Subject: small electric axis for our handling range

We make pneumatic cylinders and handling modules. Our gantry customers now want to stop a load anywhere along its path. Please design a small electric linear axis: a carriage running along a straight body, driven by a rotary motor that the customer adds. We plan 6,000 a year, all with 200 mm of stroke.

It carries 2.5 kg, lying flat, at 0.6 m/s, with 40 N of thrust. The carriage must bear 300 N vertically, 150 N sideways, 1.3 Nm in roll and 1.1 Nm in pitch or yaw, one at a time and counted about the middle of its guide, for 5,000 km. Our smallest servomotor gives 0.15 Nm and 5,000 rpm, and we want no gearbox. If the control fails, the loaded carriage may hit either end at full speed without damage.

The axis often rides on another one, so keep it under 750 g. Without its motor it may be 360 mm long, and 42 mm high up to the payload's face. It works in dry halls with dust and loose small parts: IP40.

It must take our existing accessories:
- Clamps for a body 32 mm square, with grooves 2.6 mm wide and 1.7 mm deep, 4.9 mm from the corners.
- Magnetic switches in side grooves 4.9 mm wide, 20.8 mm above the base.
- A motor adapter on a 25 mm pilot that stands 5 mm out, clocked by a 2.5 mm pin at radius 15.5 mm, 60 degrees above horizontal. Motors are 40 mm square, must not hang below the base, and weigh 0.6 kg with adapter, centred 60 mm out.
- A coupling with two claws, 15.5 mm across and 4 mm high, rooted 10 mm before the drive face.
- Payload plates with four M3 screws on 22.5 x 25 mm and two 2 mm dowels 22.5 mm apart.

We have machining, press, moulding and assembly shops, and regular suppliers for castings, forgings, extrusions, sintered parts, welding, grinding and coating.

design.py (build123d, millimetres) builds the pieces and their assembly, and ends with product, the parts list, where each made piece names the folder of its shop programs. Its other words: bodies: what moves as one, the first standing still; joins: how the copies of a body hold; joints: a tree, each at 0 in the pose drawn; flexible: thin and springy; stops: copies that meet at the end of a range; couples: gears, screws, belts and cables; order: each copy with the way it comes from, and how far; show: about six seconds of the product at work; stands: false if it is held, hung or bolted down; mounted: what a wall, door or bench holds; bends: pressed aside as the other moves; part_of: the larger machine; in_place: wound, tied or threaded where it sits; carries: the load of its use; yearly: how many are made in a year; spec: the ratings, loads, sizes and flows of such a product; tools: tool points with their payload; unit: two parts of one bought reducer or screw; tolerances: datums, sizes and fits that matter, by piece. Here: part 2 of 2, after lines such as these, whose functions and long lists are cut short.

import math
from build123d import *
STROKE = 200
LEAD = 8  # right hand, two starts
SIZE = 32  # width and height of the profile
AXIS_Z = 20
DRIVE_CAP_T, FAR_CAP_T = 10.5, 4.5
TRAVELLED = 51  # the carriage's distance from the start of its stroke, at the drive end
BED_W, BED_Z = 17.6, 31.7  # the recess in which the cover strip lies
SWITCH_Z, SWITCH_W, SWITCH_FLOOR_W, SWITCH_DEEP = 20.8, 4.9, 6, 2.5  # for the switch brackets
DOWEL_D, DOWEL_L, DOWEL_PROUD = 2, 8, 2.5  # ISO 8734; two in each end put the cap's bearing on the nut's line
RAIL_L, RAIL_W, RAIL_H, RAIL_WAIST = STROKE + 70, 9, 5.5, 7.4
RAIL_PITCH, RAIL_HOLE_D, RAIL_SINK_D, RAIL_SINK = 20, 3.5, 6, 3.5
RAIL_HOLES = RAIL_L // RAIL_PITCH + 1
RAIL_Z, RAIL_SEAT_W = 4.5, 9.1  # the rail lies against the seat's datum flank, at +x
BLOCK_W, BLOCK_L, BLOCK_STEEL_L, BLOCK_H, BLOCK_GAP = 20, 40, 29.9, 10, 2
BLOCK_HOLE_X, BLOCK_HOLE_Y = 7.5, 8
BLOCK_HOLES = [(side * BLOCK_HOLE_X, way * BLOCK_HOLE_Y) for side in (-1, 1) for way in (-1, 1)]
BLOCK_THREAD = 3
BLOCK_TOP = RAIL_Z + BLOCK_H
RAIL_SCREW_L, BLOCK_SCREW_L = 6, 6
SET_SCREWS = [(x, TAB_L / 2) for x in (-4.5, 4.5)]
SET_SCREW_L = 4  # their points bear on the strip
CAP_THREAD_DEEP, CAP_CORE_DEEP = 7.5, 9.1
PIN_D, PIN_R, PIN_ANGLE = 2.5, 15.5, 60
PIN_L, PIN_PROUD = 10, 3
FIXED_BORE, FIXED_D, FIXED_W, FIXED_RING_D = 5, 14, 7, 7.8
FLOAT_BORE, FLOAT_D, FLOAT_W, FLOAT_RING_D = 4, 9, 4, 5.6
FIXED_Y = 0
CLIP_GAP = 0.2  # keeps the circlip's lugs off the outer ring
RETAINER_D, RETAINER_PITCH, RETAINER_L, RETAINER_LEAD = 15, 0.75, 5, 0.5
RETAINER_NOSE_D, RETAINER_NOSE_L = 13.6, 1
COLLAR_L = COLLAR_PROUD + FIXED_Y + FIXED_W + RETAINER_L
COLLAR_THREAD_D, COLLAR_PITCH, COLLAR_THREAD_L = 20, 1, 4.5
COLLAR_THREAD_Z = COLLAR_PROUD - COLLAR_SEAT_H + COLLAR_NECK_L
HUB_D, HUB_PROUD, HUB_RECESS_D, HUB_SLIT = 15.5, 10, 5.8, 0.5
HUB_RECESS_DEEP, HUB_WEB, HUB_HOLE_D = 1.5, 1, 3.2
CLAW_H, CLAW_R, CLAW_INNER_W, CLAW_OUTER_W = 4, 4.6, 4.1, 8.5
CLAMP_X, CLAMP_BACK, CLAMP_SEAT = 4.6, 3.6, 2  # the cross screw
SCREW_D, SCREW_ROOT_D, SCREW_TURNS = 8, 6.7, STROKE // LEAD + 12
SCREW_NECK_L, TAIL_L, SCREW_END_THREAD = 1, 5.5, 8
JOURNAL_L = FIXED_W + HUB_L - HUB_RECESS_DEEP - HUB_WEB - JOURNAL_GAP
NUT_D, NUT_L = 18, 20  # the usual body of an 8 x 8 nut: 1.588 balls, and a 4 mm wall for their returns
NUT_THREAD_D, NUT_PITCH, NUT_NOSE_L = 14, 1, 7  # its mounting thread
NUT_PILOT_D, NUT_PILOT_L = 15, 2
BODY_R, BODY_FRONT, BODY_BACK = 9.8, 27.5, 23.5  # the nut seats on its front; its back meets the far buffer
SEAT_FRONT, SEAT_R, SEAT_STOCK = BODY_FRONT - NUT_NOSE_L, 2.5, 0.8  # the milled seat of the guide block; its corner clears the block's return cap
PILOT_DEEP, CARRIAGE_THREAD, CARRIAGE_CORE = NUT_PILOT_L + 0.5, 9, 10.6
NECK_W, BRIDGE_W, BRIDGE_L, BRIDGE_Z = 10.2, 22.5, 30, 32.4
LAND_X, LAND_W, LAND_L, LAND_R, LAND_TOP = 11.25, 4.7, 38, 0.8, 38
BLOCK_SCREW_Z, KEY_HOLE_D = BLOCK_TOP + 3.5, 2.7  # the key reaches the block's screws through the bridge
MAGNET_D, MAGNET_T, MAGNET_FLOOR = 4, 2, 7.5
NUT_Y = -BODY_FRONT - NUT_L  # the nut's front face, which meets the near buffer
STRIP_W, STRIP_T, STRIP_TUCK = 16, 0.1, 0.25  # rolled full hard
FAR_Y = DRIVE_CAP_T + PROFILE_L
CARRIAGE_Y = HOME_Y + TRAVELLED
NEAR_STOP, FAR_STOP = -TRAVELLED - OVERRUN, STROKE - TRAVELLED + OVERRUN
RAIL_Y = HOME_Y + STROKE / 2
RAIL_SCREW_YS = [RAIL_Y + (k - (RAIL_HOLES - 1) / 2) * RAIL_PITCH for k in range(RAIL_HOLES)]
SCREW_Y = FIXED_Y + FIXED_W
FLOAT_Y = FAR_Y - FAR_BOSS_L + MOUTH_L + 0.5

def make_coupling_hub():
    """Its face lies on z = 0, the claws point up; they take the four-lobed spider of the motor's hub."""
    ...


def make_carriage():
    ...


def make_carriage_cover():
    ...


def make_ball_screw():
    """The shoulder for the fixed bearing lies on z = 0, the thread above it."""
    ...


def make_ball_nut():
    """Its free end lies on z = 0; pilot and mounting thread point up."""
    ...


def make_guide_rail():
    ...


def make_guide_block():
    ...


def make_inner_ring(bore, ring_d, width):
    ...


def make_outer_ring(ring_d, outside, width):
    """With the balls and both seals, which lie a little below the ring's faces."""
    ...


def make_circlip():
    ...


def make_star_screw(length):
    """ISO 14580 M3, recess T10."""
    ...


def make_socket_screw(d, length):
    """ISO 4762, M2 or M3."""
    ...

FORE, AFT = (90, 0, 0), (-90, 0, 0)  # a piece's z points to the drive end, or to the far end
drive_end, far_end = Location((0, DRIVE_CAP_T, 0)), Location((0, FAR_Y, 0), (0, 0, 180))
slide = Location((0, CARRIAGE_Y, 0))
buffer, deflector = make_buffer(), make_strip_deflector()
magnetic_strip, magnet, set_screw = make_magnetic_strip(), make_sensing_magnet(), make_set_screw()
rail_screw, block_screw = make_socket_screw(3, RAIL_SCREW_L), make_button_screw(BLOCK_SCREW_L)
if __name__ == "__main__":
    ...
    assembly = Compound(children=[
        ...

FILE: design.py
        *[end * Location((x, y, BED_Z + STRIP_T + SET_SCREW_L)) * set_screw for end in (drive_end, far_end) for x, y in SET_SCREWS],  # Set screw
        Location((0, RAIL_Y, RAIL_Z)) * make_guide_rail(),  # Guide rail-1
        *[Location((0, y, RAIL_Z + RAIL_H - RAIL_SINK)) * rail_screw for y in RAIL_SCREW_YS],  # Rail screw
        Location((0, FIXED_Y, AXIS_Z), AFT) * make_outer_ring(FIXED_RING_D, FIXED_D, FIXED_W),  # Fixed bearing outer ring-1
        Location((0, FIXED_Y, AXIS_Z), AFT) * make_inner_ring(FIXED_BORE, FIXED_RING_D, FIXED_W),  # Fixed bearing inner ring-1
        Location((0, FLOAT_Y, AXIS_Z), AFT) * make_outer_ring(FLOAT_RING_D, FLOAT_D, FLOAT_W),  # Floating bearing outer ring-1
        Location((0, FLOAT_Y, AXIS_Z), AFT) * make_inner_ring(FLOAT_BORE, FLOAT_RING_D, FLOAT_W),  # Floating bearing inner ring-1
        Location((0, FLOAT_Y + FLOAT_W + CLIP_GAP, AXIS_Z), AFT) * make_circlip(),  # Circlip-1
        Location((0, SCREW_Y, AXIS_Z), AFT) * make_ball_screw(),  # Ball screw-1
        Location((0, -HUB_PROUD, AXIS_Z), FORE) * make_coupling_hub(),  # Coupling hub-1
        Location((0, HUB_RECESS_DEEP - HUB_PROUD, AXIS_Z), FORE) * make_star_screw(8),  # Hub centre screw-1
        Location((CLAMP_X, CLAMP_BACK - HUB_PROUD, AXIS_Z + CLAMP_SEAT)) * make_socket_screw(2, 6),  # Hub clamp screw-1
        slide * make_carriage(),  # Carriage-1
        slide * Location((0, 0, RAIL_Z)) * make_guide_block(),  # Guide block-1
        *[slide * Location((x, y, BLOCK_SCREW_Z)) * block_screw for x, y in BLOCK_HOLES],  # Block screw
        slide * Location((0, NUT_Y, AXIS_Z), AFT) * make_ball_nut(),  # Ball nut-1
        *[slide * Location((side * MAGNET_FLOOR, 0, SWITCH_Z), (0, side * 90, 0)) * magnet for side in (-1, 1)],  # Sensing magnet
        slide * Location((0, -BRIDGE_L / 2, 0), (0, 0, 180)) * deflector,  # Strip deflector-1
        slide * Location((0, BRIDGE_L / 2, 0)) * deflector,  # Strip deflector-2
        slide * make_carriage_cover(),  # Carriage cover-1
    ])


def copies(name, count):
    return [f"{name}-{k + 1}" for k in range(count)]


def star_screw(length, grams):
    return {"bought": f"hexalobular socket cheese head screw ISO 14580 M3x{length}, 8.8", "material": "steel", "finish": "zinc steel", "grams": grams,
            "threads": [{"male": True, "d": 3, "pitch": 0.5, "from": [0, 0, 0], "to": [0, 0, -length]}]}


def thread(male, d, pitch, start, end):
    return {"male": male, "d": d, "pitch": pitch, "from": start, "to": end}


BALL_SCREW = (f"ball screw and nut {SCREW_D} x {LEAD}, rolled, thread {SCREW_TURNS * LEAD} long, ends machined, "
              f"round nut {NUT_D} x {NUT_L} with mounting thread M{NUT_THREAD_D} x {NUT_PITCH}, 1.5 kN")
GUIDE = f"profile rail and carriage miniature 9, long, {RAIL_L} long, accuracy class H, 2.14 kN"
FIXED_BEARING = "double-row angular contact ball bearing 30/5-2RS, 5 x 14 x 7"
ABOVE, BELOW, FRONT, BEHIND = [0, 0, 1], [0, 0, -1], [0, -1, 0], [0, 1, 0]

product = {
    "name": "Ball screw linear axis, size 32, lead 8, stroke 200",
    "yearly": 6000,
    "pieces": {
        "Profile": {"folder": "profile", "material": "aluminium 6063-T6", "finish": "#bababc anodised aluminium"},
        "Drive cap": {"folder": "drive_cap", "material": "aluminium A380", "finish": "#b2b2b4 paint",
                      "threads": [thread(False, COLLAR_THREAD_D, COLLAR_PITCH, [0, -DRIVE_CAP_T, AXIS_Z], [0, CAP_THREAD_DEEP - DRIVE_CAP_T, AXIS_Z])]},
        "Far cap": {"folder": "far_cap", "material": "aluminium A380", "finish": "#b2b2b4 paint"},
        "Centring collar": {"folder": "centring_collar", "material": "aluminium 6061-T6", "finish": "#bababc anodised aluminium",
                            "threads": [thread(True, COLLAR_THREAD_D, COLLAR_PITCH, [0, 0, -COLLAR_THREAD_Z], [0, 0, -COLLAR_THREAD_Z - COLLAR_THREAD_L]),
                                        thread(False, RETAINER_D, RETAINER_PITCH, [0, 0, -COLLAR_L], [0, 0, RETAINER_L - COLLAR_L])]},
        "Bearing retainer": {"folder": "bearing_retainer", "material": "free-cutting steel 11SMnPb30", "finish": "blackened steel",
                             "threads": [thread(True, RETAINER_D, RETAINER_PITCH, [0, 0, 0], [0, 0, RETAINER_NOSE_L - RETAINER_L])]},
        "Coupling hub": {"folder": "coupling_hub", "material": "aluminium 7075-T6", "finish": "#bababc anodised aluminium"},
        "Carriage": {"folder": "carriage", "material": "aluminium A380", "finish": "cast aluminium"},
        "Carriage cover": {"folder": "carriage_cover", "material": "acetal (POM)", "finish": "#ececee plastic"},
        "Strip deflector": {"folder": "strip_deflector", "material": "acetal (POM)", "finish": "black plastic"},
        "Buffer": {"folder": "buffer", "material": "TPU", "finish": "black plastic"},
        "Cover strip": {"folder": "cover_strip", "material": "stainless spring steel 301", "finish": "#808184 stainless steel", "flexible": True},
        "Ball screw": {"bought": BALL_SCREW, "material": "bearing steel", "finish": "bright steel", "grams": 111,
                       "threads": [thread(False, 3, 0.5, [0, 0, -JOURNAL_L], [0, 0, SCREW_END_THREAD - JOURNAL_L])]},
        "Ball nut": {"bought": BALL_SCREW, "material": "bearing steel", "finish": "grey steel", "grams": 32,
                     "threads": [thread(True, NUT_THREAD_D, NUT_PITCH, [0, 0, NUT_L + NUT_PILOT_L], [0, 0, NUT_L + NUT_NOSE_L])]},
        "Guide rail": {"bought": GUIDE, "material": "bearing steel", "finish": "ground steel", "grams": 83},
        "Guide block": {"bought": GUIDE, "material": "bearing steel", "finish": "ground steel", "grams": 31,
                        "threads": [thread(False, 3, 0.5, [x, y, BLOCK_H], [x, y, BLOCK_H - BLOCK_THREAD]) for x, y in BLOCK_HOLES]},
        "Fixed bearing outer ring": {"bought": FIXED_BEARING, "material": "bearing steel", "finish": "ground steel", "grams": 5},
        "Fixed bearing inner ring": {"bought": FIXED_BEARING, "material": "bearing steel", "finish": "ground steel", "grams": 1.5},
        "Floating bearing outer ring": {"bought": "BEARING 684"},
        "Floating bearing inner ring": {"bought": "BEARING 684"},
        "Circlip": {"bought": "shaft circlip DIN 471 4 x 0.4, groove 3.8 x 0.5", "material": "spring steel", "finish": "blackened spring steel", "grams": 0.043, "flexible": True},
        "Spring pin": {"bought": f"slotted spring pin ISO 8752 {PIN_D} x {PIN_L}, heavy duty, 4.38 kN", "material": "spring steel", "finish": "oiled spring steel", "grams": 0.23, "flexible": True},
        "Dowel pin": {"bought": f"hardened dowel pin {DOWEL_D} m6 x {DOWEL_L}, steel, ISO 8734", "material": "hardened steel, 60 HRC", "finish": "ground steel", "grams": 0.2},
        "Magnetic strip": {"bought": "bonded ferrite magnetic strip 2 x 1, cut to length", "material": "ferrite", "finish": "#5a4636 plastic", "grams": 2.3},
        "Sensing magnet": {"bought": "MAGNET 4x2"},
        "Drive cap screw": star_screw(16, 1.2),
        "Far cap screw": star_screw(10, 0.9),
        "Hub centre screw": star_screw(8, 0.8),
        "Hub clamp screw": {"bought": "ISO4762 M2x6"},
        "Rail screw": {"bought": f"ISO4762 M3x{RAIL_SCREW_L}"},
        "Block screw": {"bought": f"ISO7380 M3x{BLOCK_SCREW_L}"},
        "Set screw": {"bought": f"ISO4026 M3x{SET_SCREW_L}"},
    },
    # The nut's pilot is placed from the guide block's seat and shoulder, so that the nut runs in line with the fixed bearing.
    "tolerances": {"Carriage": {"datums": [[BLOCK_HOLE_X, 0, BLOCK_TOP], [BLOCK_W / 2, 0, BLOCK_TOP - SEAT_STOCK]],
                                "features": [{"at": [0, PILOT_DEEP / 2 - BODY_FRONT, AXIS_Z], "d": NUT_PILOT_D, "size": "H7", "position": 0.04}]}},
    "bodies": {
        "frame": ["Profile-1"],
        "screw": ["Ball screw-1", "Coupling hub-1", "Hub centre screw-1", "Hub clamp screw-1", "Fixed bearing inner ring-1", "Floating bearing inner ring-1", "Circlip-1"],
        "carriage": ["Carriage-1", "Guide block-1", "Ball nut-1", "Carriage cover-1",
                     *copies("Block screw", 4), *copies("Sensing magnet", 2), *copies("Strip deflector", 2)],
    },
    "joins": [
        *[[strip, "Profile-1", "glue"] for strip in copies("Magnetic strip", 2)],
        *[[magnet, "Carriage-1", "glue"] for magnet in copies("Sensing magnet", 2)],
        *[[deflector, "Carriage-1", "snap"] for deflector in copies("Strip deflector", 2)],
        *[[pin, "Profile-1", "press"] for pin in copies("Dowel pin", 4)],
        ["Carriage cover-1", "Carriage-1", "snap"],
        ["Buffer-1", "Bearing retainer-1", "snap"],
        ["Buffer-2", "Far cap-1", "snap"],
        ["Spring pin-1", "Drive cap-1", "press"],
        ["Floating bearing inner ring-1", "Ball screw-1", "press"],
        ["Circlip-1", "Ball screw-1", "snap"],
        ["Coupling hub-1", "Ball screw-1", "clamp"],
    ],
    "joints": [
        {"name": "travel", "type": "slide", "on": "frame", "moves": "carriage", "at": [0, CARRIAGE_Y, BLOCK_TOP], "axis": BEHIND, "range": [NEAR_STOP, FAR_STOP]},
        {"name": "screw", "type": "hinge", "on": "frame", "moves": "screw", "at": [0, FIXED_Y + FIXED_W / 2, AXIS_Z], "axis": FRONT},
    ],
    "couples": [{"follows": "screw", "drive": "travel", "ratio": 360 / LEAD, "between": ["Ball screw-1", "Ball nut-1"], "unit": True}],
    "stops": [{"joint": "travel", "at": NEAR_STOP, "between": ["Ball nut-1", "Buffer-1"]},
              {"joint": "travel", "at": FAR_STOP, "between": ["Carriage-1", "Buffer-2"]}],
    # The strip stands still, and its wave travels with the carriage, touching only the deflectors and the cover's shoes.
    "bends": [["Cover strip-1", other] for other in ("Strip deflector-1", "Strip deflector-2", "Carriage cover-1", "Carriage-1")],
    # The axis is sold bare: motor, coupling housing, encoder, switches, cables and guards belong to the machine that it goes into.
    # The screw runs back under load: an upright axis needs a brake on its motor.
    "tools": [{"on": "Carriage-1", "at": [0, CARRIAGE_Y, LAND_TOP], "payload_kg": 2.5}],
    "order": [
        {"put": ["Profile-1"]},
        {"put": ["Dowel pin-1", "Dowel pin-2"], "from": FRONT, "travel": 15},  # with a punch that stops on the profile's end
        {"put": ["Dowel pin-3", "Dowel pin-4"], "from": BEHIND, "travel": 15},
        {"put": copies("Magnetic strip", 2), "from": ABOVE, "travel": 10},
        {"put": ["Guide rail-1"], "from": ABOVE, "travel": 35},
        {"put": copies("Rail screw", RAIL_HOLES), "from": ABOVE, "travel": 40},  # 0.8 N m, with the rail pressed to its datum flank
        {"group": "slide", "steps": [
            {"put": ["Carriage-1"]},
            {"put": ["Guide block-1"], "from": [-1, 0, 0], "travel": 25},  # on its keeper, which the rail later pushes out
            {"put": ["Block screw-1", "Block screw-2"], "path": [[0, 0, BLOCK_SCREW_L + 0.4], [-15, 0, 0]]},
            {"put": ["Block screw-3", "Block screw-4"], "path": [[0, 0, BLOCK_SCREW_L + 0.4], [15, 0, 0]]},  # all 0.8 N m, with the block pressed to its shoulder
            {"put": ["Sensing magnet-1"], "from": [-1, 0, 0], "travel": 15},
            {"put": ["Sensing magnet-2"], "from": [1, 0, 0], "travel": 15},
            {"put": ["Ball screw-1", "Ball nut-1"], "from": FRONT, "travel": 250},  # 5 N m, with a hook spanner
            {"put": ["Floating bearing inner ring-1", "Floating bearing outer ring-1"], "from": BEHIND, "travel": 20},
            {"put": ["Circlip-1"], "from": BEHIND, "travel": 15},
            {"put": ["Strip deflector-1"], "from": FRONT, "travel": 30},
            {"put": ["Strip deflector-2"], "from": BEHIND, "travel": 30}]},
        {"put": ["@slide"], "from": BEHIND, "travel": 350},
        {"group": "drive end", "steps": [{"put": ["Drive cap-1"]}, {"put": ["Spring pin-1"], "from": FRONT, "travel": 15}]},
        {"put": ["@drive end"], "from": FRONT, "travel": 40},
        {"put": copies("Drive cap screw", 4), "from": FRONT, "travel": 30},  # 0.8 N m
        {"group": "bearing unit", "steps": [
            {"put": ["Centring collar-1"]},
            {"put": ["Fixed bearing inner ring-1", "Fixed bearing outer ring-1"], "from": BEHIND, "travel": 20},
            {"put": ["Bearing retainer-1"], "from": BEHIND, "travel": 15},  # 2 N m, with a fork key
            {"put": ["Buffer-1"], "from": BEHIND, "travel": 15}]},
        {"put": ["@bearing unit"], "from": FRONT, "travel": 50},  # 8 N m, with a pin spanner
        {"group": "far end", "steps": [{"put": ["Far cap-1"]}, {"put": ["Buffer-2"], "from": FRONT, "travel": 15}]},
        {"put": ["@far end"], "from": BEHIND, "travel": 40},
        {"put": copies("Far cap screw", 4), "from": BEHIND, "travel": 20},  # 0.8 N m
        {"group": "hub", "steps": [{"put": ["Coupling hub-1"]}, {"put": ["Hub clamp screw-1"], "from": ABOVE, "travel": 25}]},  # left loose
        {"put": ["@hub"], "from": FRONT, "travel": 25},
        {"put": ["Hub centre screw-1"], "from": FRONT, "travel": 20},  # 0.8 N m; then the clamp screw, 0.35 N m, with a key past the collar's face
        {"put": ["Cover strip-1"], "in_place": "threaded"},  # bowed over the carriage, each end slid under its tab
        {"put": ["Set screw-1", "Set screw-2"], "from": ABOVE, "travel": 10},  # 0.1 N m, to spare the cast tab
        {"put": ["Carriage cover-1"], "from": ABOVE, "travel": 15},
        {"put": ["Set screw-3", "Set screw-4"], "from": ABOVE, "travel": 10},  # 0.1 N m, with the strip smoothed flat, not pulled
    ],
    "show": [{"move": {"travel": STROKE - TRAVELLED}, "seconds": 2}, {"move": {"travel": -TRAVELLED}, "seconds": 2.8}, {"move": {"travel": 0}, "seconds": 1.2}],
    "carries": [{"on": ["Carriage-1"], "newtons": 300}],
    "stands": False,
    "mounted": ["Profile-1"],
    "part_of": "handling gantry",
    "spec": {
        "size": [SIZE, FAR_Y + FAR_CAP_T + HUB_PROUD + CLAW_H, LAND_TOP],
        "grams": 696,
        "ip": 40,
        "work": [{"drive": "screw", "by": "motor", "out": "travel", "travel": STROKE, "newtons": 40, "rated": 100}],
        # Forces and moments are rated about the guide's middle: a lasting side load up on the lands is limited by the roll moment.
        "loads": [{"on": "Carriage-1", "newtons": 150, "way": [1, 0, 0]}, {"on": "Carriage-1", "newtons": 40, "way": BEHIND},
                  {"on": "Carriage-1", "newtons": 300, "way": ABOVE},
                  {"on": "Carriage-1", "newtons": 116, "way": BELOW, "at": [LAND_X, CARRIAGE_Y, LAND_TOP]},  # 1.3 N m of roll
                  {"on": "Carriage-1", "newtons": 65, "way": BELOW, "at": [LAND_X, CARRIAGE_Y + 17, LAND_TOP]}],  # 1.1 N m of pitch
    },
}
